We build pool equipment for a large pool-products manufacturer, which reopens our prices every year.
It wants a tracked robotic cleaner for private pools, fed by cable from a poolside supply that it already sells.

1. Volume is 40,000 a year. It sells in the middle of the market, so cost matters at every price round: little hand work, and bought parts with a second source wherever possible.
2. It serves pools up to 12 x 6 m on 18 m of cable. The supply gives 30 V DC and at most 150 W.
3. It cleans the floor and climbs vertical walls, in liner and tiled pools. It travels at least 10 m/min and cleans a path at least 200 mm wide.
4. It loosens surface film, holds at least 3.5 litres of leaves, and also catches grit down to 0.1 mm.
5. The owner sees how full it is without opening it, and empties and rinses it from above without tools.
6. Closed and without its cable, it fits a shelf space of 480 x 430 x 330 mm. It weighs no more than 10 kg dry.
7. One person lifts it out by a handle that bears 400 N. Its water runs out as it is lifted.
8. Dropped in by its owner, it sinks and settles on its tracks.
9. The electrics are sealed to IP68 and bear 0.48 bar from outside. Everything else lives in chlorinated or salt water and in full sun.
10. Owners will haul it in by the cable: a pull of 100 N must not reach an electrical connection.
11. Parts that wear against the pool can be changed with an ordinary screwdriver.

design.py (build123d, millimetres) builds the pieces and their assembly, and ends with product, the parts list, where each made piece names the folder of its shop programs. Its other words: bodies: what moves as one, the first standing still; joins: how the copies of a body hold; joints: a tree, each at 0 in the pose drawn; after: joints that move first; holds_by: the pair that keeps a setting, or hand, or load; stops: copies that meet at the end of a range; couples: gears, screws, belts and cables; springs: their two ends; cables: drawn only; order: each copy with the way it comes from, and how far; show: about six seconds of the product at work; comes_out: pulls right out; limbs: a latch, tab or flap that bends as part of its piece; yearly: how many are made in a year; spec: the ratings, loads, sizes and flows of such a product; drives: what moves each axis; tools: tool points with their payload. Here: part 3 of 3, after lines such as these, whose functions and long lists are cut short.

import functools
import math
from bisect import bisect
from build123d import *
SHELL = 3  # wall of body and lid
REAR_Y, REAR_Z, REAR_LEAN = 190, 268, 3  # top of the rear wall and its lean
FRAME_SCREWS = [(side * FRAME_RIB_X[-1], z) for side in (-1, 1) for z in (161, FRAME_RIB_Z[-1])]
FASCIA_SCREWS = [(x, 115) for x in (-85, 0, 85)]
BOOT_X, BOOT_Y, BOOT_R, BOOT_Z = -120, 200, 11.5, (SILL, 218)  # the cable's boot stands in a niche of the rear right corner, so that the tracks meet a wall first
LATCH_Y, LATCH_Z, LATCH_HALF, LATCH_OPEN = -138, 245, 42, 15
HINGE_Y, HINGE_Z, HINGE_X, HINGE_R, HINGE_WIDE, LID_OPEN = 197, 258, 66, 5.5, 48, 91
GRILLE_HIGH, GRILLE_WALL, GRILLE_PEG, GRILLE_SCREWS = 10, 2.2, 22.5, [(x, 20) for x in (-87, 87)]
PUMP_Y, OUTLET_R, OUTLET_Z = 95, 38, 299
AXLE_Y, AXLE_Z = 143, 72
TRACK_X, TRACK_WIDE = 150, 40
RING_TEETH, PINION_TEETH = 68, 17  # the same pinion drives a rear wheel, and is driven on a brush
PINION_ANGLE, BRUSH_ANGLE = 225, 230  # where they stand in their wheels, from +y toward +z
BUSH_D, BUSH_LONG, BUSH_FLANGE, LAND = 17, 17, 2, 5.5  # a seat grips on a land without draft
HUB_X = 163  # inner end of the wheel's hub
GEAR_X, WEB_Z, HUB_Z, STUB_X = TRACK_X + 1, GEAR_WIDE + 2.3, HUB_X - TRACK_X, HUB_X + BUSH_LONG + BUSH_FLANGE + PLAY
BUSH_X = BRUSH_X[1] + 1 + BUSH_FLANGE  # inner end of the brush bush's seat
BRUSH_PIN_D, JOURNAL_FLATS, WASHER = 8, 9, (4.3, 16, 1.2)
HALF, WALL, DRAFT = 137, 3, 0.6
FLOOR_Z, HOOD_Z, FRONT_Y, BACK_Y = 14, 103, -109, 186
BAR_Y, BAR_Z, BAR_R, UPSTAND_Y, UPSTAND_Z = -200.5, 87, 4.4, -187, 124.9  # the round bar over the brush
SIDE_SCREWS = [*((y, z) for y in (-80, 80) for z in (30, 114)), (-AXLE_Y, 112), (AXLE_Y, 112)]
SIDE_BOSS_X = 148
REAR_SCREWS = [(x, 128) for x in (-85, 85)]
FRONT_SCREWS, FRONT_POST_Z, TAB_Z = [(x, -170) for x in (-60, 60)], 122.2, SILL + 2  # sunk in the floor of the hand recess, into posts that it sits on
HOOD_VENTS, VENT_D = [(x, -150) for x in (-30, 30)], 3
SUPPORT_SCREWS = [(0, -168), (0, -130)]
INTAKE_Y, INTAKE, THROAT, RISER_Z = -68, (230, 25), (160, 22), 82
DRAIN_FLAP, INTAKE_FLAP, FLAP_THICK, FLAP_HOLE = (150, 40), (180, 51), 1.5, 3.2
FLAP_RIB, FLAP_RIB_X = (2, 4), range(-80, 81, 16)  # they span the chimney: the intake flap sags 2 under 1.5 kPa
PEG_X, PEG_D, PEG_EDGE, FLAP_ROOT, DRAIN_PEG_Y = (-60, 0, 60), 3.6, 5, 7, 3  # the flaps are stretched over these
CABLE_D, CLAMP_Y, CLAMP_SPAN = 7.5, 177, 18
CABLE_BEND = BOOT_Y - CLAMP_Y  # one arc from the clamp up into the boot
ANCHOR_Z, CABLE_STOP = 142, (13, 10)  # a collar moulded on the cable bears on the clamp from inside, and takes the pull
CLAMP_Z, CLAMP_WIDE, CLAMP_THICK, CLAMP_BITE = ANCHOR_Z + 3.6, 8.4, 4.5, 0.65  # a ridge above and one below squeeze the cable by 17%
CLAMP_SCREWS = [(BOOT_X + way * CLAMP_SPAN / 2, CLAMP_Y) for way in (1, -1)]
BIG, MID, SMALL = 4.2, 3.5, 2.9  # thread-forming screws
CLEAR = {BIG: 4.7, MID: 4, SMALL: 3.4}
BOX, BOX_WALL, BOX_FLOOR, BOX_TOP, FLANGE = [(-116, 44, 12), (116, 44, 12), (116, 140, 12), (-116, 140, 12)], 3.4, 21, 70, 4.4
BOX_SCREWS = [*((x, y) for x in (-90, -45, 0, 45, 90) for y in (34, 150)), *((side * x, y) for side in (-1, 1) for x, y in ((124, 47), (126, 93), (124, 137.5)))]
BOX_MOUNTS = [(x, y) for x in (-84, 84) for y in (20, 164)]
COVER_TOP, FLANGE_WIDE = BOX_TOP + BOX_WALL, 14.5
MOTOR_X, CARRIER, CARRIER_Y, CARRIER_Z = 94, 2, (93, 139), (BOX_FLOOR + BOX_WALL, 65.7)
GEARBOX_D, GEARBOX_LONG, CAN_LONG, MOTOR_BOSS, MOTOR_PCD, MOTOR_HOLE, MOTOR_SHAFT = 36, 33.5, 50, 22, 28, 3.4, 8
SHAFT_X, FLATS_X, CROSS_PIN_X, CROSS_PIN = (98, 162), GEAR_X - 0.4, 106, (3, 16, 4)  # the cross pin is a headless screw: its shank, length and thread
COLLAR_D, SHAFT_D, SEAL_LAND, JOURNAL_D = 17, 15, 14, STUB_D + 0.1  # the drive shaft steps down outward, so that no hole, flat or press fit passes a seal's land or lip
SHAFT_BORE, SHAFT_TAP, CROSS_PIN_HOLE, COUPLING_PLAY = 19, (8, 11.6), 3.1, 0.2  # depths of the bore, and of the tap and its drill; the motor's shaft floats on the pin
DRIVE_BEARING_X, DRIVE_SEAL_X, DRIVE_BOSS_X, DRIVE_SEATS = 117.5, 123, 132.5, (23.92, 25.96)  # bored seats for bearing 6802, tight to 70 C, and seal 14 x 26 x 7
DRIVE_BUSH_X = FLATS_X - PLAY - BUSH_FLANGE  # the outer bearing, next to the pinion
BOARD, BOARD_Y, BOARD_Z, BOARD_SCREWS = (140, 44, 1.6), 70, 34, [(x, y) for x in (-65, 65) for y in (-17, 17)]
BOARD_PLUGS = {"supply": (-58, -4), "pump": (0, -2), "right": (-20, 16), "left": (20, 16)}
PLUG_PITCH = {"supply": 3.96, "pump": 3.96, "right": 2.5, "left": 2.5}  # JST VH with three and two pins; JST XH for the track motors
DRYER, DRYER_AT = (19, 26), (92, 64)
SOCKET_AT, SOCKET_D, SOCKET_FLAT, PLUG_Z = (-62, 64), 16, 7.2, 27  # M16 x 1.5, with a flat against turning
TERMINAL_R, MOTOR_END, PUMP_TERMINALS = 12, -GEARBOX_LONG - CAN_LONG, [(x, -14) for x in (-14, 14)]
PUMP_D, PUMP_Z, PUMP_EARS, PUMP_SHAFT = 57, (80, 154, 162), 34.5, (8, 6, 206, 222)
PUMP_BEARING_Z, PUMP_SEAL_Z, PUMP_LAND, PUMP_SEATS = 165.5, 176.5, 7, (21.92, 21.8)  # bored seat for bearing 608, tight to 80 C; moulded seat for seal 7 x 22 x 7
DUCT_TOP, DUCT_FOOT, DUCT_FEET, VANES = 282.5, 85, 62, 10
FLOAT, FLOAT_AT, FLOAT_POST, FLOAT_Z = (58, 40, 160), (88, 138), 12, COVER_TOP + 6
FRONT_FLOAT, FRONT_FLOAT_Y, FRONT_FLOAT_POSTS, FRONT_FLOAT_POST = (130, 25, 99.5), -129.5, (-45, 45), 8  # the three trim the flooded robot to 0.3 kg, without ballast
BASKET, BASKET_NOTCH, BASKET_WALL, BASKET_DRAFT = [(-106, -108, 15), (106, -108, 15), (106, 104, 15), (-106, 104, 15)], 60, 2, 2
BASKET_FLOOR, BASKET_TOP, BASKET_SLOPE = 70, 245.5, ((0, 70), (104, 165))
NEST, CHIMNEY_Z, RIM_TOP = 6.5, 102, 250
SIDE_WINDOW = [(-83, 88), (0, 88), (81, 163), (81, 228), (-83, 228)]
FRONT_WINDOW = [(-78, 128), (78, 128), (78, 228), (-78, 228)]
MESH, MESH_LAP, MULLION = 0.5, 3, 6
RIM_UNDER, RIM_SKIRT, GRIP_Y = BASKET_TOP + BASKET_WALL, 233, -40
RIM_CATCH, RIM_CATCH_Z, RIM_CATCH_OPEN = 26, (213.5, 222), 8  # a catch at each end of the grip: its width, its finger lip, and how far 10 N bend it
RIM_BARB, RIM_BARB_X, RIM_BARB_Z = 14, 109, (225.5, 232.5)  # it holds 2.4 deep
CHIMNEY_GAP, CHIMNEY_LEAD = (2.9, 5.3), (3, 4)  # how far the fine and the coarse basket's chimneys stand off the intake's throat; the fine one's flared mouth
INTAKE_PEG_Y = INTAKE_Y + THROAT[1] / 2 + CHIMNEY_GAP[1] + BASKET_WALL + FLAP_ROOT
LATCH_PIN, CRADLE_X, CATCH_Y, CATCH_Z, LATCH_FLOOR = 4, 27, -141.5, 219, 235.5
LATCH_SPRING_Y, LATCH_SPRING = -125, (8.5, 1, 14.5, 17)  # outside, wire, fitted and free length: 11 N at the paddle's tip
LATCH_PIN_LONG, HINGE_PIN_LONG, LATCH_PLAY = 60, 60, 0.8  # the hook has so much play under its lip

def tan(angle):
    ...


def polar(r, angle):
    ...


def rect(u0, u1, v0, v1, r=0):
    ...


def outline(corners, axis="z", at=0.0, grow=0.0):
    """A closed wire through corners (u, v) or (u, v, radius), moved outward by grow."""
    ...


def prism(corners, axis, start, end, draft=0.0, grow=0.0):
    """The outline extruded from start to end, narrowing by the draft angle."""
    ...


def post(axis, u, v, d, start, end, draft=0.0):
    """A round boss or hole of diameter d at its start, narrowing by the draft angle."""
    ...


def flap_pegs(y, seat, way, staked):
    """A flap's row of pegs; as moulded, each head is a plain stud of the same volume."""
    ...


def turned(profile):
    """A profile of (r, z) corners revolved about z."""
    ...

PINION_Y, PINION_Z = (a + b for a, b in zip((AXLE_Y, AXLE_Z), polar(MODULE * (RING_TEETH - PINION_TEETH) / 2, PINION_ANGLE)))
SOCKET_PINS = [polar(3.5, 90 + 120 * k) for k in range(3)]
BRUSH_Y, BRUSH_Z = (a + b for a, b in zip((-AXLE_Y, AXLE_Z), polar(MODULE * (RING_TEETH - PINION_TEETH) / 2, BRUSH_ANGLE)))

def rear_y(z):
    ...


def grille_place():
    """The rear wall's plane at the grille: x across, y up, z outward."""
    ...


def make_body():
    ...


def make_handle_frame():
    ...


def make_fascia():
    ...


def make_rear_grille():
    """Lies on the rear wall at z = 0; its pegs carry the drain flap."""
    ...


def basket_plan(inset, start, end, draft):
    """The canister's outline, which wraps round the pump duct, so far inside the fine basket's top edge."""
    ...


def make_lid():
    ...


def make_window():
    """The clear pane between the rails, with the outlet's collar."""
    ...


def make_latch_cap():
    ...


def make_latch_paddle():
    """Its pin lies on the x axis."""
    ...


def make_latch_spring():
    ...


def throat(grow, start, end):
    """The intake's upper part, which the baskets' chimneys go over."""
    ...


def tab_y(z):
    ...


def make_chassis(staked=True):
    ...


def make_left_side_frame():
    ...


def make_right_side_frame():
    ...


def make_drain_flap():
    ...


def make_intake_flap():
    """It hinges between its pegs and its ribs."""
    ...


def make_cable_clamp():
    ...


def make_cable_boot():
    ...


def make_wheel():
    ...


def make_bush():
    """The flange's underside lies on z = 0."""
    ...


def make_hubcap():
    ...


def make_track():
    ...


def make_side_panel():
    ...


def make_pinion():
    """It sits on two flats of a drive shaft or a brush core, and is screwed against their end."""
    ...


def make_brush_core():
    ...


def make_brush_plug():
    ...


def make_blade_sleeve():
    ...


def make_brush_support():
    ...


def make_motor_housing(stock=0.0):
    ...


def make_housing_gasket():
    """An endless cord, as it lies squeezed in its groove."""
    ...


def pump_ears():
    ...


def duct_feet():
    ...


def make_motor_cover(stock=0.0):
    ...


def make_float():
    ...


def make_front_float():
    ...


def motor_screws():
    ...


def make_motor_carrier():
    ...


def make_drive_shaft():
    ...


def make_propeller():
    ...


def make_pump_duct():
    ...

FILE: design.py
def make_board():
    with BuildPart() as board:
        with BuildSketch():
            RectangleRounded(*BOARD[:2], 2)
            with Locations(*BOARD_SCREWS):
                Circle(1.6, mode=Mode.SUBTRACT)
        extrude(amount=BOARD[2])
    return board.part


# ---- Canister
def basket_form(inset, top=BASKET_TOP):
    """All that lies so far inside the fine basket's outside."""
    (y0, z0), (y1, z1) = BASKET_SLOPE
    with BuildPart() as form:
        add(basket_plan(inset - (top - BASKET_TOP) * tan(BASKET_DRAFT), top, BASKET_FLOOR - 5, BASKET_DRAFT))
        add(prism([(-140, z0), (y0, z0, 24), (2 * y1 - y0, 2 * z1 - z0), (2 * y1 - y0, 320), (-140, 320)], "x", -120, 120, grow=-inset), mode=Mode.INTERSECT)
    return form.part


def mesh_places(inset):
    """The side panels' and the front panel's places: on the wall's inner face, which the water presses them against."""
    (x, y, _), lean = BASKET[1], tan(BASKET_DRAFT)
    out, up = math.cos(math.radians(BASKET_DRAFT)), math.sin(math.radians(BASKET_DRAFT))
    reach = lambda wall: wall - inset - BASKET_WALL - MESH - BASKET_TOP * lean
    left = Plane((reach(x), 0, 0), x_dir=(0, 1, 0), z_dir=(out, 0, -up)).location
    right = Plane((-reach(x), 0, 0), x_dir=(0, 1, 0), z_dir=(out, 0, up)).location * Pos(0, 0, -MESH)
    return left, right, Plane((0, -reach(-y), 0), x_dir=(1, 0, 0), z_dir=(0, -out, -up)).location


def mesh(window):
    with BuildPart() as cloth:
        add(prism(window, "z", 0, MESH, grow=MESH_LAP))
    return cloth.part


def make_side_mesh():
    return mesh(SIDE_WINDOW)


def make_front_mesh():
    return mesh(FRONT_WINDOW)


def panes(window, tongue=False):
    """tongue: the wall reaches down into the window, behind the rim's catch."""
    bars = [rect(-MULLION / 2, MULLION / 2, 0, 300), *[rect(GRIP_Y - RIM_BARB / 2 - 3, GRIP_Y + RIM_BARB / 2 + 3, RIM_BARB_Z[0] - 3, 300)] * tongue]
    return prism(window, "z", -0.5, 3.5, draft=-6) - [prism(bar, "z", -1.5, 4.5, draft=6) for bar in bars]


def basket_side(inset, z):
    return BASKET[1][0] - inset - (BASKET_TOP - z) * tan(BASKET_DRAFT)


def chimney_mouth(grow, lift=0.0):
    """The fine basket's chimney flares, so that it finds the riser."""
    flare, high = CHIMNEY_LEAD
    w, d, start = THROAT[0] / 2, THROAT[1] / 2, BASKET_FLOOR + lift
    size = CHIMNEY_GAP[0] + grow + (RISER_Z - start) * tan(DRAFT)
    return Solid.make_loft([outline(rect(-w, w, INTAKE_Y - d, INTAKE_Y + d, 5), "z", z, size + more) for z, more in ((start, flare), (start + high + 0.4, -0.3))], ruled=True)

def basket(inset, staked=True):
    with BuildPart() as frame:
        add(basket_form(inset))
        if inset:  # the coarse basket hangs by a flange on the fine one
            add(basket_plan(0, BASKET_TOP, BASKET_TOP + BASKET_WALL, 0))
            back = [(basket_side(at, z), z) for at, z in ((inset + 1, BASKET_TOP + 1), (BASKET_WALL + 0.3, BASKET_TOP + 1), (BASKET_WALL + 0.3, 235), (inset - 1, 231.5), (inset + 1, 231.5))]
            for y in (GRIP_Y - 10, GRIP_Y, GRIP_Y + 10):  # ribs back the fine one's wall at the catches
                add([prism([(side * x, z) for x, z in back], "y", y - 2, y + 2) & prism(rect(-120, 120, y - 0.7, y + 0.7), "z", BASKET_TOP + 2, 230, draft=DRAFT) for side in (1, -1)])
        add(basket_form(inset + BASKET_WALL, RIM_TOP), mode=Mode.SUBTRACT)
        floor, gap = BASKET_FLOOR + inset, CHIMNEY_GAP[inset > 0]
        add(throat(gap + BASKET_WALL, floor + 1, CHIMNEY_Z - 2 * (not inset)))
        if not inset:
            add(chimney_mouth(BASKET_WALL, 1.2))
            add(chimney_mouth(0), mode=Mode.SUBTRACT)
        else:
            y = INTAKE_Y + THROAT[1] / 2 + gap + BASKET_WALL
            add([prism(rect(x - 1.9, x + 1.9, y - 1, INTAKE_PEG_Y + 3), "z", CHIMNEY_Z, floor + 1, draft=-DRAFT) for x in PEG_X])
            add(flap_pegs(INTAKE_PEG_Y, CHIMNEY_Z, 1, staked))
        add(throat(gap, floor - 1, CHIMNEY_Z + 1), mode=Mode.SUBTRACT)
        left, _, front = mesh_places(inset)
        window = left * panes(SIDE_WINDOW, not inset)
        add([window, window.mirror(Plane.YZ), front * panes(FRONT_WINDOW)], mode=Mode.SUBTRACT)
        if not inset:
            low, high = RIM_BARB_Z
            barb = [(basket_side(0.8, high), high), (basket_side(-0.2, high), high), (RIM_BARB_X, low + 0.8), (RIM_BARB_X, low), (basket_side(0.8, low), low)]
            add([prism([(side * x, z) for x, z in barb], "y", GRIP_Y - RIM_BARB / 2, GRIP_Y + RIM_BARB / 2) for side in (1, -1)])
    return frame.part


def make_fine_basket():
    return basket(0)


def make_coarse_basket(staked=True):
    return basket(NEST, staked)


def catch_face(out):
    """A catch's side view, so far outside the basket's top edge: from the rim's skirt down to its flared finger lip."""
    (tip, knee), x = RIM_CATCH_Z, BASKET[1][0] + out
    return [(x, RIM_SKIRT), (x + (RIM_SKIRT - knee) * tan(1), knee), (x + 3.5, tip)]


def catch_cuts(side):
    """The window for the barb, and a slit on each side, which frees the catch from the skirt."""
    slits = [rect(*sorted(GRIP_Y + way * (RIM_CATCH / 2 + off) for off in (0, 1.6)), RIM_SKIRT - 1, RIM_UNDER) for way in (1, -1)]
    window = rect(GRIP_Y - RIM_BARB / 2 - 0.6, GRIP_Y + RIM_BARB / 2 + 0.6, RIM_BARB_Z[0] - 0.15, RIM_BARB_Z[1] + 0.3)
    return [prism(cut, "x", side * 105, side * 140) for cut in (window, *slits)]


def make_canister_rim():
    inner = NEST + BASKET_WALL + 0.9
    with BuildPart() as rim:
        add(basket_plan(-2.7, RIM_SKIRT, RIM_TOP, 1))
        add(basket_plan(inner + 2, RIM_SKIRT, RIM_TOP, -1), mode=Mode.SUBTRACT)
        add(prism(rect(-96, 96, GRIP_Y - 11, GRIP_Y + 11), "z", RIM_SKIRT, RIM_TOP, draft=1))  # grip
        add([basket_plan(-0.5, RIM_SKIRT, RIM_UNDER, 1) - basket_plan(inner, RIM_SKIRT, RIM_UNDER, -1), prism(rect(-93, 93, GRIP_Y - 8.8, GRIP_Y + 8.8), "z", RIM_SKIRT, RIM_UNDER, draft=1)], mode=Mode.SUBTRACT)
        for side in (1, -1):
            add(prism([(side * x, z) for x, z in (*catch_face(0.5), *catch_face(2.7)[::-1])], "y", GRIP_Y - RIM_CATCH / 2, GRIP_Y + RIM_CATCH / 2))
            add([*catch_cuts(side), post("z", side * 50, GRIP_Y, VENT_D, RIM_UNDER - 1, RIM_TOP + 1)], mode=Mode.SUBTRACT)
    return rim.part


# ---- Bought parts
def screw(d, length, head, high, tip):
    with BuildPart() as part:
        with BuildSketch(Plane.XZ):
            Polygon((0, -length), (d / 2 - tip[0], -length), (d / 2, tip[1] - length), (d / 2, 0), (head / 2, 0), (head / 2, 0.55 * high), (0.32 * head, high), (0, high), align=None)
        revolve(axis=Axis.Z)
        with BuildSketch(Plane.XY.offset(high)):
            Rectangle(0.55 * head, 0.12 * head)
            Rectangle(0.12 * head, 0.55 * head)
        extrude(amount=-0.55 * high, mode=Mode.SUBTRACT)
    return part.part


def make_tapping_screw(d, length):
    return screw(d, length, round(1.9 * d, 1), 0.83 * d, (0.4 * d, 0.8 * d))


def make_pan_screw(d, length):
    return screw(d, length, *{3: (5.6, 2.4), 4: (8, 3.1)}[d], (0.12 * d, 0.12 * d))


def make_pin(d, length):
    with BuildPart() as pin:
        Cylinder(d / 2, length, align=(Align.CENTER, Align.CENTER, Align.MIN))
        chamfer(pin.edges().filter_by(GeomType.CIRCLE), d / 10)
    return pin.part


def make_cross_pin():
    """Its thread begins at z = 0."""
    d, length, _ = CROSS_PIN
    with BuildPart() as pin:
        add(make_pin(d, length))
        with Locations((0, 0, length)):
            Box(d, 0.4, 2, mode=Mode.SUBTRACT)
    return pin.part


def make_ring(bore, outside, wide):
    with BuildPart() as ring:
        with BuildSketch():
            Circle(outside / 2)
            Circle(bore / 2, mode=Mode.SUBTRACT)
        extrude(amount=wide)
    return ring.part


def make_shaft_seal(d, outside, wide=7):
    """Two lips, both against the water, with grease between them."""
    r, h = d / 2, (outside - d) / 2
    ring = [(0.93, 0), (1, 0.1), (1, 0.9), (0.93, 1), (0.76, 1), (0.72, 0.95), (0.72, 0.28)]
    lip = [(0.3, 0.28), (0.25, 0.42), (0.3, 0.56), (0.3, 0.76), (0.36, 0.8), (0.36, 0.88), (0.3, 0.95), (0.23, 0.95), (0, 0.72), (0.17, 0.42), (0.17, 0.3), (0.1, 0.38), (0, 0.3), (0.12, 0.12), (0.22, 0)]
    with BuildPart() as seal:
        with BuildSketch(Plane.XZ):
            Polygon(*((r + a * h, b * wide) for a, b in ring), *((r + a * wide, b * wide) for a, b in lip), align=None)
        revolve(axis=Axis.Z)
    return seal.part


def make_gear_motor():
    with BuildPart() as motor:
        r = GEARBOX_D / 2
        add(turned([(0, MOTOR_END - 2), (5.5, MOTOR_END - 2), (5.5, MOTOR_END), (r - 0.1, MOTOR_END, 1), (r - 0.1, -GEARBOX_LONG), (r, -GEARBOX_LONG), (r, 0, 0.4), (MOTOR_BOSS / 2, 0), (MOTOR_BOSS / 2, 2.5), (MOTOR_SHAFT / 2 + 0.1, 2.5), (MOTOR_SHAFT / 2 + 0.1, -7), (0, -7)]))
        with Locations(*motor_screws()):
            Cylinder(1.5, 14, mode=Mode.SUBTRACT)
        with Locations(*((x, 0, MOTOR_END - 1.5) for x in (-TERMINAL_R, TERMINAL_R))):
            Box(0.5, 3.2, 5)  # terminals
    return motor.part


def make_gear_motor_shaft():
    with BuildPart() as shaft:
        add(turned([(0, -7), (MOTOR_SHAFT / 2, -7), (MOTOR_SHAFT / 2, 19.6), (MOTOR_SHAFT / 2 - 0.4, 20), (0, 20)]))
        add(post("x", 0, CROSS_PIN_X - MOTOR_X, CROSS_PIN[0] + COUPLING_PLAY / 2, -5, 5), mode=Mode.SUBTRACT)
    return shaft.part


def make_pump_motor():
    low, neck, face = PUMP_Z
    with BuildPart() as motor:
        add(turned([(0, low - 5), (10, low - 5, 1), (10, low), (PUMP_D / 2, low, 3), (PUMP_D / 2, neck), (32, neck), (32, face), (10.95, face), (10.95, face + 3), (PUMP_SHAFT[0] / 2 + 0.1, face + 3), (PUMP_SHAFT[0] / 2 + 0.1, neck - 10), (0, neck - 10)]))
        with BuildSketch(Plane.XY.offset(face - 3)):
            with PolarLocations(PUMP_EARS - 2, 4, 45):
                SlotCenterToCenter(4, 8)
        extrude(amount=3)
        with BuildSketch(Plane.XY.offset(neck - 1)):
            with PolarLocations(PUMP_EARS, 4, 45):
                Circle(3.6)
        extrude(amount=face - 3 - neck + 1, mode=Mode.SUBTRACT)
        with PolarLocations(PUMP_EARS, 4, 45):
            Cylinder(CLEAR[MID] / 2, 400, mode=Mode.SUBTRACT)
        with Locations(*((x, y, low - 2) for x, y in PUMP_TERMINALS)):
            Box(4.8, 0.8, 6)  # terminals
    return motor.part


def make_pump_motor_shaft():
    """The seal's land is thinner than the bearing's seat, and so passes the bearing untouched."""
    big, small, step, end = PUMP_SHAFT
    seat = PUMP_BEARING_Z + 7.5
    outside = [(big / 2, PUMP_Z[1] - 10), (big / 2, seat), (PUMP_LAND / 2, seat + 1.5), (PUMP_LAND / 2, step - 2.5), (small / 2, step - 0.5), (small / 2, end - 0.3), (small / 2 - 0.3, end)]
    with BuildPart() as shaft:
        add(turned([(0, PUMP_Z[1] - 10), *outside, (1.5, end), (1.5, end - 9), (0, end - 9)]))
        add(prism(rect(small / 2 - 1, 5, -5, 5), "z", step - 0.5, end + 1), mode=Mode.SUBTRACT)
    return shaft.part


def make_socket():
    """Its flange, with an O-ring of its own, lies on z = 0."""
    r = SOCKET_D / 2
    with BuildPart() as socket:
        add(turned([(0, -9), (r, -9), (r, 0), (11, 0), (11, 3, 0.5), (r, 3), (r, 13), (5.5, 13), (5.5, 5), (0, 5)]))
        add(prism(rect(-9, 9, SOCKET_FLAT, 9), "z", -10, 0), mode=Mode.SUBTRACT)
        with BuildSketch(Plane.XY.offset(-9)):
            with Locations(*SOCKET_PINS):
                Circle(1)
        extrude(amount=-4)
    return socket.part


def make_socket_nut():
    with BuildPart() as nut:
        with BuildSketch():
            RegularPolygon(9.5, 6, major_radius=False)
            Circle(SOCKET_D / 2, mode=Mode.SUBTRACT)
        extrude(amount=2.8)
    return nut.part


def make_plug():
    """Angled, moulded on the cable, which leaves toward -x."""
    r = SOCKET_D / 2
    with BuildPart() as plug:
        add(turned([(0, 5), (5.4, 5), (5.4, 13), (r, 13), (r, 5), (10.5, 5), (10.5, 17, 1), (7, 17), (7, PLUG_Z + 7, 5), (0, PLUG_Z + 7)]))
        add(post("x", 0, PLUG_Z, 13, 0, -20, draft=3))
    return plug.part


def make_cable_stop():
    return make_ring(CABLE_D, *CABLE_STOP)


def make_desiccant():
    with BuildPart() as capsule:
        Cylinder(DRYER[0] / 2, DRYER[1], align=(Align.CENTER, Align.CENTER, Align.MIN))
        fillet(capsule.edges().filter_by(GeomType.CIRCLE), 1)
    return capsule.part


# ---- Places
SIDES = (1, -1)  # left, right


def facing(at, way):
    """A place whose z points along way: the side that a screw's head is on."""
    return Plane(at, z_dir=way).location


def on_axle(side, y, z, x=0.0, turn=None):
    """z outward along an axle; turn is where the piece's own x points, from +y toward +z."""
    place = Plane((side * x, y, z), x_dir=(0, side, 0), z_dir=(side, 0, 0)).location
    return place if turn is None else place * Rot(Z=turn if side > 0 else 180 - turn)


def in_mesh(teeth, angle, near):
    """The turn nearest to near at which a gear that stands at this angle meshes with its wheel's ring."""
    turn, pitch = angle * (1 - RING_TEETH / teeth), 360 / teeth
    return turn + pitch * round((near - turn) / pitch)


def drive_at(side, x=0.0):
    return on_axle(side, PINION_Y, PINION_Z, x, in_mesh(PINION_TEETH, PINION_ANGLE, 90))


def brush_gear_at(side, x=0.0):
    return on_axle(side, BRUSH_Y, BRUSH_Z, x, in_mesh(PINION_TEETH, BRUSH_ANGLE, 90 if side > 0 else 10))


def brush_at(side, x=0.0):
    """A gear fits its core either way round: the left seam looks up, the right one forward."""
    return brush_gear_at(side, x) * Rot(Z=0 if side > 0 else 180)


def wheels_at(x):
    """Left rear, left front, right rear, right front."""
    return [on_axle(side, y, AXLE_Z, x) for side in SIDES for y in (AXLE_Y, -AXLE_Y)]


def from_above(spots, z):
    return [Pos(x, y, z) for x, y in spots]


def from_below(spots, z):
    return [facing((x, y, z), (0, 0, -1)) for x, y in spots]


def from_behind(spots, y):
    return [facing((x, y(z), z), (0, 1, 0)) for x, z in spots]


if __name__ == "__main__":
    wheel, bush, hubcap, track, panel = make_wheel(), make_bush(), make_hubcap(), make_track(), make_side_panel()
    pinion, core, plug, sleeve = make_pinion(), make_brush_core(), make_brush_plug(), make_blade_sleeve()
    gear_motor, motor_shaft, carrier, drive_shaft = make_gear_motor(), make_gear_motor_shaft(), make_motor_carrier(), make_drive_shaft()
    drain_flap, float_block, side_mesh, front_mesh = make_drain_flap(), make_float(), make_side_mesh(), make_front_mesh()
    big, long, mid, small = make_tapping_screw(BIG, 13), make_tapping_screw(BIG, 16), make_tapping_screw(MID, 13), make_tapping_screw(SMALL, 9.5)
    m3_short, m3_long, m4, washer = make_pan_screw(3, 6), make_pan_screw(3, 8), make_pan_screw(4, 8), make_ring(*WASHER)
    cross_pin, hinge_pin = make_cross_pin(), make_pin(LATCH_PIN, HINGE_PIN_LONG)
    drive_inner, drive_outer, drive_seal = make_ring(SHAFT_D, 17.9, 5), make_ring(18.1, 24, 5), make_shaft_seal(SEAL_LAND, 26)
    pump_axis, socket_at = Pos(0, PUMP_Y, 0), Pos(*SOCKET_AT, COVER_TOP)
    assembly = Compound(children=[
        Pos() * make_chassis(),  # Chassis-1
        Pos() * make_left_side_frame(),  # Left side frame-1
        Pos() * make_right_side_frame(),  # Right side frame-1
        *[on_axle(side, y, z, SIDE_BOSS_X + 2.5) * big for side in SIDES for y, z in SIDE_SCREWS],  # Side frame screw
        *[place * wheel for place in wheels_at(TRACK_X)],  # Wheel
        *[place * bush for place in wheels_at(HUB_X + BUSH_LONG)],  # Wheel bush
        *[place * washer for place in wheels_at(STUB_X)],  # Wheel washer
        *[place * big for place in wheels_at(STUB_X + WASHER[2])],  # Wheel screw
        *[place * hubcap for place in wheels_at(TRACK_X)],  # Hubcap
        *[on_axle(side, 0, AXLE_Z, TRACK_X, 0) * track for side in SIDES],  # Track
        *[Rot(Z=turn) * panel for turn in (0, 180)],  # Side panel
        *[brush_at(side) * core for side in SIDES],  # Brush core
        *[brush_at(side) * plug for side in SIDES],  # Brush plug
        *[brush_at(side) * sleeve for side in SIDES],  # Blade sleeve
        *[brush_gear_at(side) * pinion for side in SIDES],  # Brush gear
        *[brush_at(side, SHAFT_X[1] + 2.5) * big for side in SIDES],  # Brush screw
        *[brush_at(side, BUSH_X) * Rot(X=180) * bush for side in SIDES],  # Brush bush
        Pos() * make_brush_support(),  # Brush support-1
        *[place * mid for place in from_above(SUPPORT_SCREWS, HOOD_Z + WALL)],  # Support screw
        Pos(0, DRAIN_PEG_Y, FLOOR_Z - FLAP_THICK) * drain_flap,  # Drain flap-1
        grille_place() * Pos(0, GRILLE_PEG) * Rot(Z=180) * drain_flap,  # Drain flap-2
        Pos() * make_motor_housing(),  # Motor housing-1
        Pos() * make_housing_gasket(),  # Housing gasket-1
        Pos() * make_motor_cover(),  # Motor cover-1
        *[place * mid for place in from_above(BOX_SCREWS, COVER_TOP)],  # Cover screw
        *[place * big for place in from_above(BOX_MOUNTS, BOX_TOP)],  # Block screw
        *[on_axle(side, PINION_Y, PINION_Z, MOTOR_X) * gear_motor for side in SIDES],  # Track motor
        *[drive_at(side, MOTOR_X) * motor_shaft for side in SIDES],  # Track motor shaft
        *[on_axle(side, PINION_Y, PINION_Z, MOTOR_X) * carrier for side in SIDES],  # Motor carrier
        *[on_axle(side, PINION_Y, PINION_Z, MOTOR_X + CARRIER) * Pos(*at) * m3_short for side in SIDES for at in motor_screws()],  # Motor screw
        *[drive_at(side) * drive_shaft for side in SIDES],  # Drive shaft
        *[drive_at(side, DRIVE_BUSH_X) * bush for side in SIDES],  # Drive bush
        *[drive_at(side, DRIVE_BEARING_X) * drive_inner for side in SIDES],  # Drive bearing inner ring
        *[drive_at(side, DRIVE_BEARING_X) * drive_outer for side in SIDES],  # Drive bearing outer ring
        *[drive_at(side, DRIVE_SEAL_X) * drive_seal for side in SIDES],  # Drive seal
        *[drive_at(side, CROSS_PIN_X) * Rot(Y=90) * Pos(0, 0, -CROSS_PIN[1] / 2) * cross_pin for side in SIDES],  # Cross pin
        *[drive_at(side) * pinion for side in SIDES],  # Pinion
        *[drive_at(side, SHAFT_X[1] + 2.5) * m4 for side in SIDES],  # Pinion screw
        Pos(0, BOARD_Y, BOARD_Z) * make_board(),  # Board-1
        *[place * small for place in from_above([(x, BOARD_Y + y) for x, y in BOARD_SCREWS], BOARD_Z + BOARD[2])],  # Board screw
        Pos(*DRYER_AT, BOX_FLOOR + BOX_WALL) * make_desiccant(),  # Desiccant-1
        socket_at * make_socket(),  # Socket-1
        socket_at * Pos(0, 0, -BOX_WALL - 2.8) * make_socket_nut(),  # Socket nut-1
        socket_at * make_plug(),  # Plug-1
        pump_axis * make_pump_motor(),  # Pump motor-1
        pump_axis * make_pump_motor_shaft(),  # Pump motor shaft-1
        *[place * mid for place in from_below(pump_ears(), PUMP_Z[2] - 3)],  # Pump screw
        pump_axis * Pos(0, 0, PUMP_BEARING_Z) * make_ring(PUMP_SHAFT[0], 12.5, 7),  # Pump bearing inner ring-1
        pump_axis * Pos(0, 0, PUMP_BEARING_Z) * make_ring(12.7, 22, 7),  # Pump bearing outer ring-1
        pump_axis * Pos(0, 0, PUMP_SEAL_Z) * make_shaft_seal(PUMP_LAND, 22),  # Pump seal-1
        pump_axis * make_propeller(),  # Propeller-1
        pump_axis * Pos(0, 0, PUMP_SHAFT[3] + 2.5) * m3_long,  # Propeller screw-1
        pump_axis * make_pump_duct(),  # Pump duct-1
        *[place * mid for place in from_above(duct_feet(), DUCT_FOOT + 3)],  # Duct screw
        *[Pos(side * FLOAT_AT[0], FLOAT_AT[1], FLOAT_Z) * float_block for side in SIDES],  # Float
        Pos(0, FRONT_FLOAT_Y, HOOD_Z + WALL) * make_front_float(),  # Front float-1
        facing((BOOT_X, CLAMP_Y - CLAMP_WIDE / 2, ANCHOR_Z), (0, -1, 0)) * make_cable_stop(),  # Cable stop-1
        Pos(BOOT_X, BOOT_Y, BOOT_Z[0]) * make_cable_boot(),  # Cable boot-1
        Pos(BOOT_X, CLAMP_Y, CLAMP_Z) * Rot(Z=180) * make_cable_clamp(),  # Cable clamp-1
        *[place * mid for place in from_above(CLAMP_SCREWS, CLAMP_Z + CLAMP_THICK)],  # Clamp screw
        Pos() * make_fascia(),  # Fascia-1
        *[place * mid for place in from_behind(FASCIA_SCREWS, lambda z: UPSTAND_Y + WALL + 0.85)],  # Fascia screw
        Pos() * make_body(),  # Body-1
        *[facing((x, rear_y(z) + 0.2, z), (0, 1, 0)) * big for x, z in REAR_SCREWS],  # Body screw
        *[place * big for place in from_above(FRONT_SCREWS, FRONT_POST_Z + SHELL)],  # Body screw
        grille_place() * make_rear_grille(),  # Rear grille-1
        *[grille_place() * place * small for place in from_below(GRILLE_SCREWS, -SHELL)],  # Grille screw
        Pos() * make_handle_frame(),  # Handle frame-1
        *[place * long for place in from_behind([at for at in FRAME_SCREWS if at[1] < 170], tab_y)],  # Long handle screw
        *[place * big for place in from_behind([at for at in FRAME_SCREWS if at[1] > 170], tab_y)],  # Handle screw
        Pos() * make_fine_basket(),  # Fine basket-1
        *[place * side_mesh for place in mesh_places(0)[:2]],  # Fine side mesh
        mesh_places(0)[2] * front_mesh,  # Fine front mesh-1
        Pos() * make_coarse_basket(),  # Coarse basket-1
        *[place * side_mesh for place in mesh_places(NEST)[:2]],  # Coarse side mesh
        mesh_places(NEST)[2] * front_mesh,  # Coarse front mesh-1
        Pos(0, INTAKE_PEG_Y, CHIMNEY_Z) * Rot(Z=180) * make_intake_flap(),  # Intake flap-1
        Pos() * make_canister_rim(),  # Canister rim-1
        Pos() * make_lid(),  # Lid-1
        Pos() * make_window(),  # Window-1
        *[on_axle(side, HINGE_Y, HINGE_Z, HINGE_X - HINGE_PIN_LONG / 2) * hinge_pin for side in SIDES],  # Hinge pin
        Pos(0, LATCH_Y, LATCH_Z) * make_latch_paddle(),  # Latch paddle-1
        on_axle(1, LATCH_Y, LATCH_Z, -LATCH_PIN_LONG / 2) * make_pin(LATCH_PIN, LATCH_PIN_LONG),  # Latch pin-1
        Pos(0, LATCH_SPRING_Y, LATCH_FLOOR) * make_latch_spring(),  # Latch spring-1
        Pos() * make_latch_cap(),  # Latch cap-1
    ])

# ---- The product
UP, DOWN, LEFT, RIGHT, FRONT, BACK = [0, 0, 1], [0, 0, -1], [1, 0, 0], [-1, 0, 0], [0, -1, 0], [0, 1, 0]
NAVY, BLACK, GREY, PALE, WHITE = "#1c2846 plastic", "#1b1b1c plastic", "#6c6e71 plastic", "#dededf plastic", "#e6e6e2 plastic"
HANDS = (("left", 1, LEFT), ("right", 2, RIGHT))  # name, number of its copies, outward
TRACK_MOTOR = "planetary gear motor 36 mm, short can, cross-drilled shaft, 24 V, 51:1, 110 rpm, 1 N m, 12 W"
PUMP_MOTOR = "brushed DC pump motor 57 mm, flanged, with its own cooling fan and a hard-chromed seal land, 24 V, 2800 rpm, 0.25 N m, 75 W"
CONNECTOR = "sealed circular panel socket M16 with a flat, 3 pins, 10 A, IP68, with O-ring and nut"
SEAL = "twin-lip rotary pressure shaft seal {} x {} x 7, nbr, stainless spring, greased, 1 bar at 3000 rpm"
GEAR_RATIO = RING_TEETH / PINION_TEETH


def made(material, finish, folder=None, **more):
    return {"material": material, "finish": finish, "folder": folder, **more}


def stainless(name):
    return {"bought": name, "material": "stainless steel 316", "finish": "stainless steel"}


def thread(d, pitch, start, end, male=False):
    return {"male": male, "d": d, "pitch": pitch, "from": list(start), "to": list(end)}


def copies(name, last, first=1):
    return [f"{name}-{k}" for k in range(first, last + 1)]


def put(names, way, travel):
    return {"put": names if isinstance(names, list) else [names], "from": way, "travel": travel}


def group(name, *steps):
    return {"group": name, "steps": [{"put": steps[0] if isinstance(steps[0], list) else [steps[0]]}, *steps[1:]]}


def against(way):
    return [-v for v in way]


def hinge(name, at, axis=LEFT, on="frame", **more):
    return {"name": name, "type": "hinge", "on": on, "moves": name, "at": list(at), "axis": axis, **more}


def flap_limb(name, copy, size, y, z, angle):
    """The water bends a flap open beside its pegs."""
    box = [[-size[0] / 2 - 1, FLAP_ROOT, -1], [size[0] / 2 + 1, size[1], FLAP_THICK + FLAP_RIB[1] + 1]]
    return {"name": name, "of": copy, "box": box, "at": [0, y, z], "axis": RIGHT, "range": [0, angle]}


def catch_limb(hand, side):
    """A finger bends the rim's catch off its barb."""
    x = BASKET[1][0]
    low, high = sorted((side * x, side * (x + 8)))
    box = [[low, GRIP_Y - RIM_CATCH / 2 - 0.8, RIM_CATCH_Z[0] - 1], [high, GRIP_Y + RIM_CATCH / 2 + 0.8, RIM_UNDER - 0.5]]
    return {"name": f"{hand} catch", "of": "Canister rim-1", "box": box, "at": [side * (x + 1.4), GRIP_Y, RIM_UNDER], "axis": [0, -side, 0], "range": [0, RIM_CATCH_OPEN]}


def wire(d, finish, *points):
    return {"d": d, "finish": finish, "through": [["frame", list(at), list(way)] for at, way in points]}


def plug_pin(name, k, count):
    x, y = BOARD_PLUGS[name]
    return x + (k - (count - 1) / 2) * PLUG_PITCH[name], BOARD_Y + y, BOARD_Z + BOARD[2]


def lead(d, finish, name, k, count, *points):
    """A wire that comes down into a plug on the board."""
    x, y, z = plug_pin(name, k, count)
    return wire(d, finish, *points, ((x, y, z + 12), DOWN), ((x, y, z), DOWN))


def supply_lead(k):
    """From the socket to the board in a loop, which lets the cover be lifted to plug it."""
    (x, y), (u, v), r, z = SOCKET_AT, SOCKET_PINS[(1, 0, 2)[k]], 12 + 2.5 * k, COVER_TOP - 20
    loop = [((x - 16, y - r, z), RIGHT), ((x - 16 - r, y, z), BACK), ((x - 15, y + r + 5, z + 1), LEFT), ((plug_pin("supply", k, 3)[0], y + 9, z + 1), FRONT)]
    return lead(2, ("red pvc", "white pvc", "black pvc")[k], "supply", k, 3, ((x + u, y + v, COVER_TOP - 13), DOWN), ((x + u - 1, y - 9, z), (-0.4, -1, 0)), *loop)


def pump_lead(k):
    """From the pump motor to the board, with the same slack."""
    (x, y), side, z = PUMP_TERMINALS[k], 2 * k - 1, BOX_TOP - 5
    y += PUMP_Y
    loop = [((side * 24, y, z), (side, 0, 0)), ((side * 42, y - 11, z - 2), FRONT), ((side * 30, y - 21, z - 4), (-side, 0, 0)), ((side * 11, y - 16, z - 8), (-side, 0.3, 0))]
    return lead(2, ("red pvc", "black pvc")[k], "pump", k, 2, ((x, y, PUMP_Z[0] - 5), DOWN), *loop)


def motor_lead(name, side, k):
    """From a track motor's front (0) or rear (1) terminal, up and forward over the can to its plug."""
    x, y, top = side * (MOTOR_X + MOTOR_END - 3), PINION_Y + (2 * k - 1) * TERMINAL_R, 60 + 4 * k
    pin = 1 - k if side > 0 else k
    to_x, to_y, _ = plug_pin(name, pin, 2)
    way = tuple(Vector(to_x - x, to_y - y + 6 * k, 0).normalized())
    if k:
        over = [((x, y, top - 6), UP), ((x + side * 0.5, y - 6, top), FRONT), ((to_x - side * 1.5, to_y + 9, top), way)]
    else:
        over = [((x, y, top - 9), UP), (((x + to_x) / 2, (y + to_y) / 2, top), way)]
    return lead(1.5, ("red pvc", "black pvc")[k], name, pin, 2, ((x, y, PINION_Z + 1), UP), *over)


pieces = {
    "Chassis": made("PP-GF30", BLACK), "Left side frame": made("PP-GF30", BLACK), "Right side frame": made("PP-GF30", BLACK),
    "Wheel": made("PP-GF30", BLACK), "Hubcap": made("ASA", GREY), "Side panel": made("ASA", GREY), "Track": made("TPU", "#38393b rubber"),
    "Wheel bush": made("acetal (POM)", WHITE, "bush"), "Brush bush": made("acetal (POM)", WHITE, "bush"), "Drive bush": made("acetal (POM)", WHITE, "bush"),
    "Pinion": made("acetal (POM)", WHITE), "Brush gear": made("acetal (POM)", WHITE, "pinion"),
    "Brush core": made("PP-GF30", BLACK), "Brush plug": made("acetal (POM)", BLACK), "Blade sleeve": made("TPE", "#c9c9c9 rubber"), "Brush support": made("PBT-GF30", BLACK),
    "Drain flap": made("rubber EPDM", "black rubber"), "Intake flap": made("silicone", "#d8d8d8 rubber"),
    "Motor housing": made("PP-GF30", BLACK), "Motor cover": made("PC", "clear"), "Housing gasket": made("rubber EPDM", "black rubber"),
    "Motor carrier": made("galvanised steel DX51D", "zinc steel"), "Board": made("FR4", "green"),
    "Drive shaft": made("stainless steel 316", "stainless steel", threads=[
        thread(4, 0.7, (0, 0, SHAFT_X[1]), (0, 0, SHAFT_X[1] - SHAFT_TAP[0])), thread(3, 0.5, (-MOTOR_SHAFT / 2, 0, CROSS_PIN_X), (-COLLAR_D / 2, 0, CROSS_PIN_X)),
    ]),
    "Propeller": made("PP-GF30", WHITE), "Pump duct": made("PP", BLACK), "Float": made("foam", "white foam"), "Front float": made("foam", "white foam"),
    "Cable boot": made("TPU", "black rubber"), "Cable clamp": made("PP-GF30", BLACK),
    "Body": made("ASA", NAVY), "Fascia": made("ASA", NAVY), "Rear grille": made("ASA", NAVY), "Handle frame": made("ASA", PALE),
    "Fine basket": made("PP", "#8d9094 plastic"), "Coarse basket": made("PP", "#8d9094 plastic"), "Canister rim": made("PP", BLACK),
    # Woven polypropylene, 60 and 150 micrometres; the weave is not drawn
    "Fine side mesh": made("fabric", "white cloth", "side_mesh"), "Fine front mesh": made("fabric", "white cloth", "front_mesh"),
    "Coarse side mesh": made("fabric", "light grey cloth", "side_mesh"), "Coarse front mesh": made("fabric", "light grey cloth", "front_mesh"),
    "Lid": made("PC", "#2a2b2d plastic"), "Window": made("PC", "smoked clear"), "Latch paddle": made("acetal (POM)", "#3a3b3d plastic"), "Latch cap": made("ASA", "#cfd0d2 plastic"), "Latch spring": made("stainless steel 316", "stainless steel"),  # the paddle's acetal is a UV-stabilised grade
    "Track motor": {"bought": TRACK_MOTOR, "material": "steel and zinc", "finish": "steel", "grams": 340, "threads": [thread(3, 0.5, (*at, 0), (*at, -7)) for at in motor_screws()]},
    "Track motor shaft": {"bought": TRACK_MOTOR, "material": "steel C45", "finish": "steel", "grams": 11},
    "Pump motor": {"bought": PUMP_MOTOR, "material": "zinc steel", "finish": "zinc steel", "grams": 900},
    "Pump motor shaft": {"bought": PUMP_MOTOR, "material": "stainless steel 316", "finish": "stainless steel", "grams": 21, "threads": [thread(3, 0.5, (0, 0, PUMP_SHAFT[3]), (0, 0, PUMP_SHAFT[3] - 9))]},
    "Drive bearing inner ring": {"bought": "BEARING 6802"}, "Drive bearing outer ring": {"bought": "BEARING 6802"},
    "Pump bearing inner ring": {"bought": "BEARING 608"}, "Pump bearing outer ring": {"bought": "BEARING 608"},
    "Drive seal": {"bought": SEAL.format(SEAL_LAND, 26), "material": "rubber", "finish": "black rubber", "grams": 5},
    "Pump seal": {"bought": SEAL.format(PUMP_LAND, 22), "material": "rubber", "finish": "black rubber", "grams": 5},
    "Socket": {"bought": CONNECTOR, "material": "pa6", "finish": BLACK, "grams": 9, "threads": [thread(SOCKET_D, 1.5, (0, 0, 0), (0, 0, -9), True), thread(SOCKET_D, 1.5, (0, 0, 3), (0, 0, 13), True)]},
    "Socket nut": {"bought": "hex lock nut M16x1.5, 19 across flats, 2.8 high", "material": "brass", "finish": "nickel", "grams": 3, "threads": [thread(SOCKET_D, 1.5, (0, 0, 0), (0, 0, 2.8))]},
    "Plug": {"bought": "sealed angled plug M16, 3 pins, 10 A, IP68, on 18 m of floating cable 2 x 1 + 1 x 0.25 mm2, 7.5 mm over a foamed jacket, 42 g/m", "material": "pa6", "finish": BLACK, "grams": 14, "threads": [thread(SOCKET_D, 1.5, (0, 0, 5), (0, 0, 13))]},
    "Cable stop": {"bought": "strain-relief collar 13 x 10, moulded on the floating cable by its maker", "material": "PVC", "finish": "grey pvc", "grams": 1},
    "Desiccant": {"bought": "silica gel capsule 19 x 26, 3 g", "material": "HDPE", "finish": WHITE, "grams": 5},
    "Wheel washer": {**stainless("large or penny washer M4, 16 x 1.2, A4 stainless"), "grams": 1.8},
    "Hinge pin": {**stainless(f"grooved pin 4 x {HINGE_PIN_LONG}, half-length taper grooves, ISO 8745, A4 stainless"), "grams": 6},  # its grooves are not drawn
    "Latch pin": stainless(f"ISO2338 4x{LATCH_PIN_LONG}"),
    "Cross pin": {**stainless("slotted headless screw with a plain shank, DIN 427 M{} x {}, A4 stainless".format(*CROSS_PIN)), "grams": 0.8, "threads": [thread(3, 0.5, (0, 0, 0), (0, 0, CROSS_PIN[2]), True)]},
    "Motor screw": stainless("ISO7045 M3x6"), "Propeller screw": stainless("ISO7045 M3x8"), "Pinion screw": stainless("ISO7045 M4x8"),
    "Long handle screw": stainless("TAPPING 4.2x16"),
    **{f"{name} screw": stainless("TAPPING 4.2x13") for name in ("Side frame", "Wheel", "Brush", "Block", "Body", "Handle")},

    **{f"{name} screw": stainless("TAPPING 3.5x13") for name in ("Support", "Cover", "Pump", "Duct", "Clamp", "Fascia")},
    **{f"{name} screw": stainless("TAPPING 2.9x9.5") for name in ("Board", "Grille")},
}
for name, piece in pieces.items():
    if "folder" in piece:
        piece["folder"] = piece["folder"] or name.lower().replace(" ", "_")

MESHES = {grade: [*copies(f"{grade} side mesh", 2), f"{grade} front mesh-1"] for grade in ("Fine", "Coarse")}
WHEELS = {"left track": 1, "left front wheel": 2, "right track": 3, "right front wheel": 4}
TOWARD_GRILLE = [0, *polar(1, REAR_LEAN)]
CANISTER_OUT = {"latch": LATCH_OPEN, "lid": LID_OPEN, "canister": 220}
CATCHES_OPEN = {f"{hand} catch": RIM_CATCH_OPEN for hand, _, _ in HANDS}

order = [
    *(group(f"{hand} motor", [f"Track motor-{n}", f"Track motor shaft-{n}"], put(f"Motor carrier-{n}", out, 30), put(copies("Motor screw", 4 * n, 4 * n - 3), out, 30)) for hand, n, out in HANDS),
    *(group(f"{hand} shaft", f"Drive shaft-{n}", put([f"Drive bearing inner ring-{n}", f"Drive bearing outer ring-{n}"], out, 50)) for hand, n, out in HANDS),  # pressed on by the inner ring, and into the housing by the outer
    group(
        "cover", "Motor cover-1",
        put(["Pump bearing inner ring-1", "Pump bearing outer ring-1"], DOWN, 120), put(["Pump motor-1", "Pump motor shaft-1"], DOWN, 160), put(copies("Pump screw", 4), DOWN, 120),
        put("Pump seal-1", UP, 40), put("Socket-1", UP, 130), put("Socket nut-1", DOWN, 20),
    ),
    group(
        "motor block", "Motor housing-1",
        *(step for hand, n, out in HANDS for step in (
            put(f"@{hand} motor", UP, 60), put(f"@{hand} shaft", out, 50), put(f"Cross pin-{n}", [0, *polar(1, in_mesh(PINION_TEETH, PINION_ANGLE, 90))], 50), put(f"Drive seal-{n}", out, 45),
        )),
        put("Board-1", UP, 50), put(copies("Board screw", 4), UP, 50), put("Desiccant-1", UP, 50), put("Housing gasket-1", UP, 10),
        put("@cover", UP, 20), put(copies("Cover screw", len(BOX_SCREWS)), UP, 160), put("Propeller-1", UP, 30), put("Propeller screw-1", UP, 15),
    ),
    *(group(f"{hand} brush", f"Brush core-{n}", put(f"Brush plug-{n}", against(out), 20), {"put": [f"Blade sleeve-{n}"], "in_place": "wound"}) for hand, n, out in HANDS),
    *(group(f"{hand} side", f"{hand.title()} side frame-1", put(f"Brush bush-{n}", against(out), 30), put(f"Drive bush-{n}", out, 30)) for hand, n, out in HANDS),
    *(group(f"wheel {n}", f"Wheel-{n}", put(f"Wheel bush-{n}", LEFT if n < 3 else RIGHT, 35)) for n in WHEELS.values()),
    group("grille", "Rear grille-1", put("Drain flap-2", against(TOWARD_GRILLE), 10)),
    group(
        "body", "Body-1", put("@grille", TOWARD_GRILLE, 25), put(copies("Grille screw", 2), against(TOWARD_GRILLE), 30),
        put("Handle frame-1", FRONT, 100), put([*copies("Long handle screw", 2), *copies("Handle screw", 2)], BACK, 250),  # the empty shell leaves the driver its whole length
    ),
    *(group(f"{grade} filter", f"{grade} basket-1", put(MESHES[grade], UP, 170)) for grade in MESHES),
    group("canister", "@Fine filter", put("@Coarse filter", UP, 180), put("Intake flap-1", UP, 160), put("Canister rim-1", UP, 25)),
    group("lid", "Lid-1", put("Window-1", UP, 70)),
    group("paddle", "Latch paddle-1", put("Latch pin-1", LEFT, 100)),
    {"put": ["Chassis-1"]},
    put("Fascia-1", FRONT, 45), put(copies("Fascia screw", 3), BACK, 250),
    put("Drain flap-1", DOWN, 10), put("Brush support-1", DOWN, 110), put(copies("Support screw", 2), UP, 80),
    put("@motor block", UP, 160), put(copies("Block screw", 4), UP, 160), put("Pump duct-1", UP, 160), put(copies("Duct screw", 4), UP, 220), put([*copies("Float", 2), "Front float-1"], UP, 210),
    # The cable comes in one, from above: its maker threads the boot on before he moulds the stop and the plug
    put(["Plug-1", "Cable stop-1", "Cable boot-1"], UP, 140), put("Cable clamp-1", UP, 60), put(copies("Clamp screw", 2), UP, 70),
    *(step for hand, n, out in HANDS for step in (
        put(f"@{hand} brush", out, 170), put(f"@{hand} side", out, 50), put(copies("Side frame screw", 6 * n, 6 * n - 5), out, 50),
        put(f"Pinion-{n}", out, 50), put(f"Pinion screw-{n}", out, 30), put(f"Brush gear-{n}", out, 40), put(f"Brush screw-{n}", out, 40),
        put(f"@wheel {2 * n - 1}", out, 40), put(f"@wheel {2 * n}", out, 40), put(copies("Wheel washer", 2 * n, 2 * n - 1), out, 15), put(copies("Wheel screw", 2 * n, 2 * n - 1), out, 25),
        put(f"Side panel-{n}", out, 35), {"put": [f"Track-{n}"], "in_place": "wound"}, put(copies("Hubcap", 2 * n, 2 * n - 1), out, 25),
    )),
    put("@body", UP, 200), put(copies("Body screw", 2), BACK, 40), put(copies("Body screw", 4, 3), UP, 170),
    put("@canister", UP, 230), put("@lid", UP, 90), *(put(f"Hinge pin-{n}", out, 80) for _, n, out in HANDS),
    put("Latch spring-1", UP, 70), {**put("@paddle", UP, 95), "turn": {"at": [0, LATCH_Y, LATCH_Z], "axis": RIGHT, "angle": LATCH_OPEN}}, put("Latch cap-1", UP, 70),
]

product = {
    "name": "Tracked robotic pool cleaner",
    "yearly": 40000,
    "pieces": pieces,
    "bodies": {
        "frame": ["Chassis-1"],
        **{name: [f"Wheel-{n}", f"Wheel bush-{n}", f"Hubcap-{n}"] for name, n in WHEELS.items()},
        **{f"{hand} pinion": [f"{name}-{n}" for name in ("Track motor shaft", "Drive shaft", "Drive bearing inner ring", "Cross pin", "Pinion", "Pinion screw")] for hand, n, _ in HANDS},
        **{f"{hand} brush": [f"{name}-{n}" for name in ("Brush core", "Brush plug", "Blade sleeve", "Brush gear", "Brush screw")] for hand, n, _ in HANDS},
        "propeller": ["Pump motor shaft-1", "Pump bearing inner ring-1", "Propeller-1", "Propeller screw-1"],
        "lid": ["Lid-1", "Window-1", "Latch pin-1", "Latch spring-1", "Latch cap-1"],
        "latch": ["Latch paddle-1"],
        "canister": ["Fine basket-1", *MESHES["Fine"]],
        "coarse basket": ["Coarse basket-1", "Intake flap-1", *MESHES["Coarse"]],
        "rim": ["Canister rim-1"],
    },
    "joins": [
        *([f"Wheel bush-{n}", f"Wheel-{n}", "press"] for n in WHEELS.values()),
        *([f"Hubcap-{n}", f"Wheel-{n}", "snap"] for n in WHEELS.values()),
        *(join for hand, n, _ in HANDS for join in (
            [f"Side panel-{n}", f"{hand.title()} side frame-1", "snap"], [f"Brush bush-{n}", f"{hand.title()} side frame-1", "press"], [f"Brush plug-{n}", f"Brush core-{n}", "snap"],
            [f"Blade sleeve-{n}", f"Brush core-{n}", "press"], [f"Drive bush-{n}", f"{hand.title()} side frame-1", "press"],
            [f"Drive bearing outer ring-{n}", "Motor housing-1", "press"], [f"Drive bearing inner ring-{n}", f"Drive shaft-{n}", "press"], [f"Drive seal-{n}", "Motor housing-1", "press"],
            [f"Float-{n}", "Motor cover-1", "press"], [f"Hinge pin-{n}", "Body-1", "press"],
        )),
        ["Pump bearing outer ring-1", "Motor cover-1", "press"], ["Pump bearing inner ring-1", "Pump motor shaft-1", "press"], ["Pump seal-1", "Motor cover-1", "press"],
        ["Cable boot-1", "Chassis-1", "press"], ["Front float-1", "Chassis-1", "press"],
        ["Chassis-1", "Drain flap-1", "stake"], ["Drain flap-2", "Rear grille-1", "press"], ["Coarse basket-1", "Intake flap-1", "stake"],
        ["Latch cap-1", "Lid-1", "snap"],
        ["Window-1", "Lid-1", "weld"],  # ultrasonically, all round its seat; the energy director, 0.4 high, melts away and is not drawn
        *([name, f"{grade} basket-1", "weld"] for grade in MESHES for name in MESHES[grade]),
    ],
    "joints": [
        *(joint for hand, n, out in HANDS for joint in (
            hinge(f"{hand} track", (out[0] * (HUB_X + 9), AXLE_Y, AXLE_Z)), hinge(f"{hand} front wheel", (out[0] * (HUB_X + 9), -AXLE_Y, AXLE_Z)),
            hinge(f"{hand} pinion", (out[0] * DRIVE_BEARING_X, PINION_Y, PINION_Z)), hinge(f"{hand} brush", (out[0] * (BUSH_X + 9), BRUSH_Y, BRUSH_Z)),
        )),
        hinge("propeller", (0, PUMP_Y, PUMP_BEARING_Z), UP),
        hinge("lid", (0, HINGE_Y, HINGE_Z), RIGHT, range=[0, LID_OPEN], after={"latch": LATCH_OPEN}, holds_by=["Latch paddle-1", "Body-1"]),
        hinge("latch", (0, LATCH_Y, LATCH_Z), RIGHT, "lid", range=[0, LATCH_OPEN]),
        {"name": "canister", "type": "slide", "on": "frame", "moves": "canister", "at": [0, INTAKE_Y, RISER_Z], "axis": UP, "range": [0, 220], "comes_out": True, "holds_by": "hand", "after": {"latch": LATCH_OPEN, "lid": LID_OPEN}},
        {"name": "rim", "type": "slide", "on": "canister", "moves": "rim", "at": [0, GRIP_Y, RIM_UNDER], "axis": UP, "range": [0, 220], "comes_out": True, "holds_by": ["Canister rim-1", "Fine basket-1"], "after": {**CANISTER_OUT, **CATCHES_OPEN}},
        {"name": "coarse basket", "type": "slide", "on": "canister", "moves": "coarse basket", "at": [0, INTAKE_Y, CHIMNEY_Z], "axis": UP, "range": [0, 180], "comes_out": True, "holds_by": "hand", "after": {**CANISTER_OUT, **CATCHES_OPEN, "rim": 220}},
    ],
    "stops": [
        {"joint": "lid", "at": 0, "between": ["Lid-1", "Canister rim-1"]}, {"joint": "lid", "at": LID_OPEN, "between": ["Lid-1", "Body-1"]},
        {"joint": "latch", "at": 0, "between": ["Latch paddle-1", "Lid-1"]}, {"joint": "latch", "at": LATCH_OPEN, "between": ["Latch paddle-1", "Lid-1"]},
        {"joint": "canister", "at": 0, "between": ["Fine basket-1", "Chassis-1"]},
        {"joint": "rim", "at": 0, "between": ["Canister rim-1", "Coarse basket-1"]}, {"joint": "coarse basket", "at": 0, "between": ["Coarse basket-1", "Fine basket-1"]},
    ],
    "couples": [
        couple for hand, n, _ in HANDS for couple in (
            {"follows": f"{hand} pinion", "drive": f"{hand} track", "ratio": GEAR_RATIO, "between": [f"Pinion-{n}", f"Wheel-{2 * n - 1}"]},
            {"follows": f"{hand} front wheel", "drive": f"{hand} track", "between": [f"Wheel-{2 * n}", f"Wheel-{2 * n - 1}"], "belt": f"Track-{n}"},
            {"follows": f"{hand} brush", "drive": f"{hand} front wheel", "ratio": GEAR_RATIO, "between": [f"Brush gear-{n}", f"Wheel-{2 * n}"]},
        )
    ],
    "limbs": [
        flap_limb("intake flap", "Intake flap-1", INTAKE_FLAP, INTAKE_PEG_Y - FLAP_ROOT, CHIMNEY_Z + FLAP_THICK, 60),
        flap_limb("floor flap", "Drain flap-1", DRAIN_FLAP, DRAIN_PEG_Y + FLAP_ROOT, FLOOR_Z - FLAP_THICK, 15),
        *(catch_limb(hand, out[0]) for hand, _, out in HANDS),
    ],
    "springs": [{"copy": "Latch spring-1", "from": ["lid", [0, LATCH_SPRING_Y, LATCH_FLOOR]], "to": ["latch", [0, LATCH_SPRING_Y, LATCH_FLOOR + LATCH_SPRING[2]]]}],
    # 1 N m x 4 x 0.85 at each track; the bridges' 1.5 A limit gives twice that
    "drives": [
        *({"joint": f"{hand} track", "by": [f"Track motor-{n}", f"Track motor shaft-{n}"], "rated": 3.4, "peak": 6.8, "speed": 110 * 6 / GEAR_RATIO} for hand, n, _ in HANDS),
        {"joint": "propeller", "by": ["Pump motor-1", "Pump motor shaft-1"], "rated": 0.25, "peak": 0.4, "speed": 2800 * 6},
    ],
    "tools": [{"on": "Coarse basket-1", "at": [0, -20, 130], "payload_kg": 1}],  # 4 litres of wet leaves
    # Supply: 30 V DC, 5 A, from the poolside control box, whose key cuts it (the stop). It comes by the floating cable (plus, minus, data), the plug and
    #   the socket to J1, through the 7 A fuse F1. The cable is drawn from above the boot; its other 18 m and the box are left out.
    #   The cable's two cores of 1 mm2 are 0.63 ohm: at work (111 W) the box gives 4 A; with a full filter and both tracks at their rating (128 W), 4.8 A, and 27 V arrive.
    # 30 V rail: left and right track motor, 0.8 A each and 1.5 A at the limit, pulsed to 24 V by the H-bridges U3 and U4, at J3 and J4, by a red and a black lead;
    #   pump motor, 3 A at work and 4 A rated, pulsed to 24 V by Q1 over the shunt R1, which the amplifier U8 reads, at J2, by a red and a black lead.
    #   U1 reads all three currents and the rail's voltage (R11, R12). It sets the duty for 24 V, ramps the pump up before the tracks start, slows it while the sum
    #   would pass 4.8 A, and reverses or stops a track that stays at its limit.
    # 5 V rail, 0.5 A, from the converter U5: gate driver U6. 3.3 V rail, 50 mA, from U7: controller U1, accelerometer and gyroscope U2, amplifier U8 and status light D3, all on the board.
    # Heat: the pump motor's fan stirs the sealed air, and the block's 0.1 m2 of wetted wall pass 35 W to the pool at 20 K.
    "cables": [
        wire(
            CABLE_D, "grey pvc", ((BOOT_X, BOOT_Y, BOOT_Z[1] + 25), DOWN), ((BOOT_X, BOOT_Y, ANCHOR_Z + CABLE_BEND), DOWN), ((BOOT_X, CLAMP_Y, ANCHOR_Z), FRONT), ((BOOT_X, CLAMP_Y - 15, ANCHOR_Z), FRONT),
            ((BOOT_X - 5, 128, 124), (0, -1, -0.9)), ((BOOT_X - 5, SOCKET_AT[1] + 26, COVER_TOP + PLUG_Z), FRONT), ((BOOT_X + 21, SOCKET_AT[1], COVER_TOP + PLUG_Z), LEFT), ((SOCKET_AT[0] - 20, SOCKET_AT[1], COVER_TOP + PLUG_Z), LEFT),
        ),
        *(supply_lead(k) for k in range(3)),
        *(pump_lead(k) for k in range(2)),
        *(motor_lead(hand, out[0], k) for hand, _, out in HANDS for k in (0, 1)),
    ],
    "order": order,
    "show": [
        {"move": {"propeller": 720, "intake flap": 60}, "seconds": 0.4},
        {"move": {"left track": 300, "right track": 300, "propeller": 2880}, "seconds": 1.8, "steady": True},
        {"move": {"left track": 465, "right track": 135, "propeller": 4080}, "seconds": 1, "steady": True},
        {"move": {"intake flap": 0, "floor flap": 15, "latch": LATCH_OPEN}, "seconds": 0.4},
        {"move": {"lid": LID_OPEN}, "seconds": 0.9},
        {"move": {"canister": 220}, "seconds": 1},
        {"move": CATCHES_OPEN, "seconds": 0.2},
        {"move": {"rim": 60}, "seconds": 0.5},
    ],
    "spec": {
        "size": [400, 430, 300], "grams": 8000, "volts": 30, "watts": 150, "ip": 68,
        "loads": [{"on": "Handle frame-1", "newtons": 400, "way": FRONT, "at": [0, -190, 178]}, {"in": "Motor housing-1", "bar": 0.48}],
    },
}
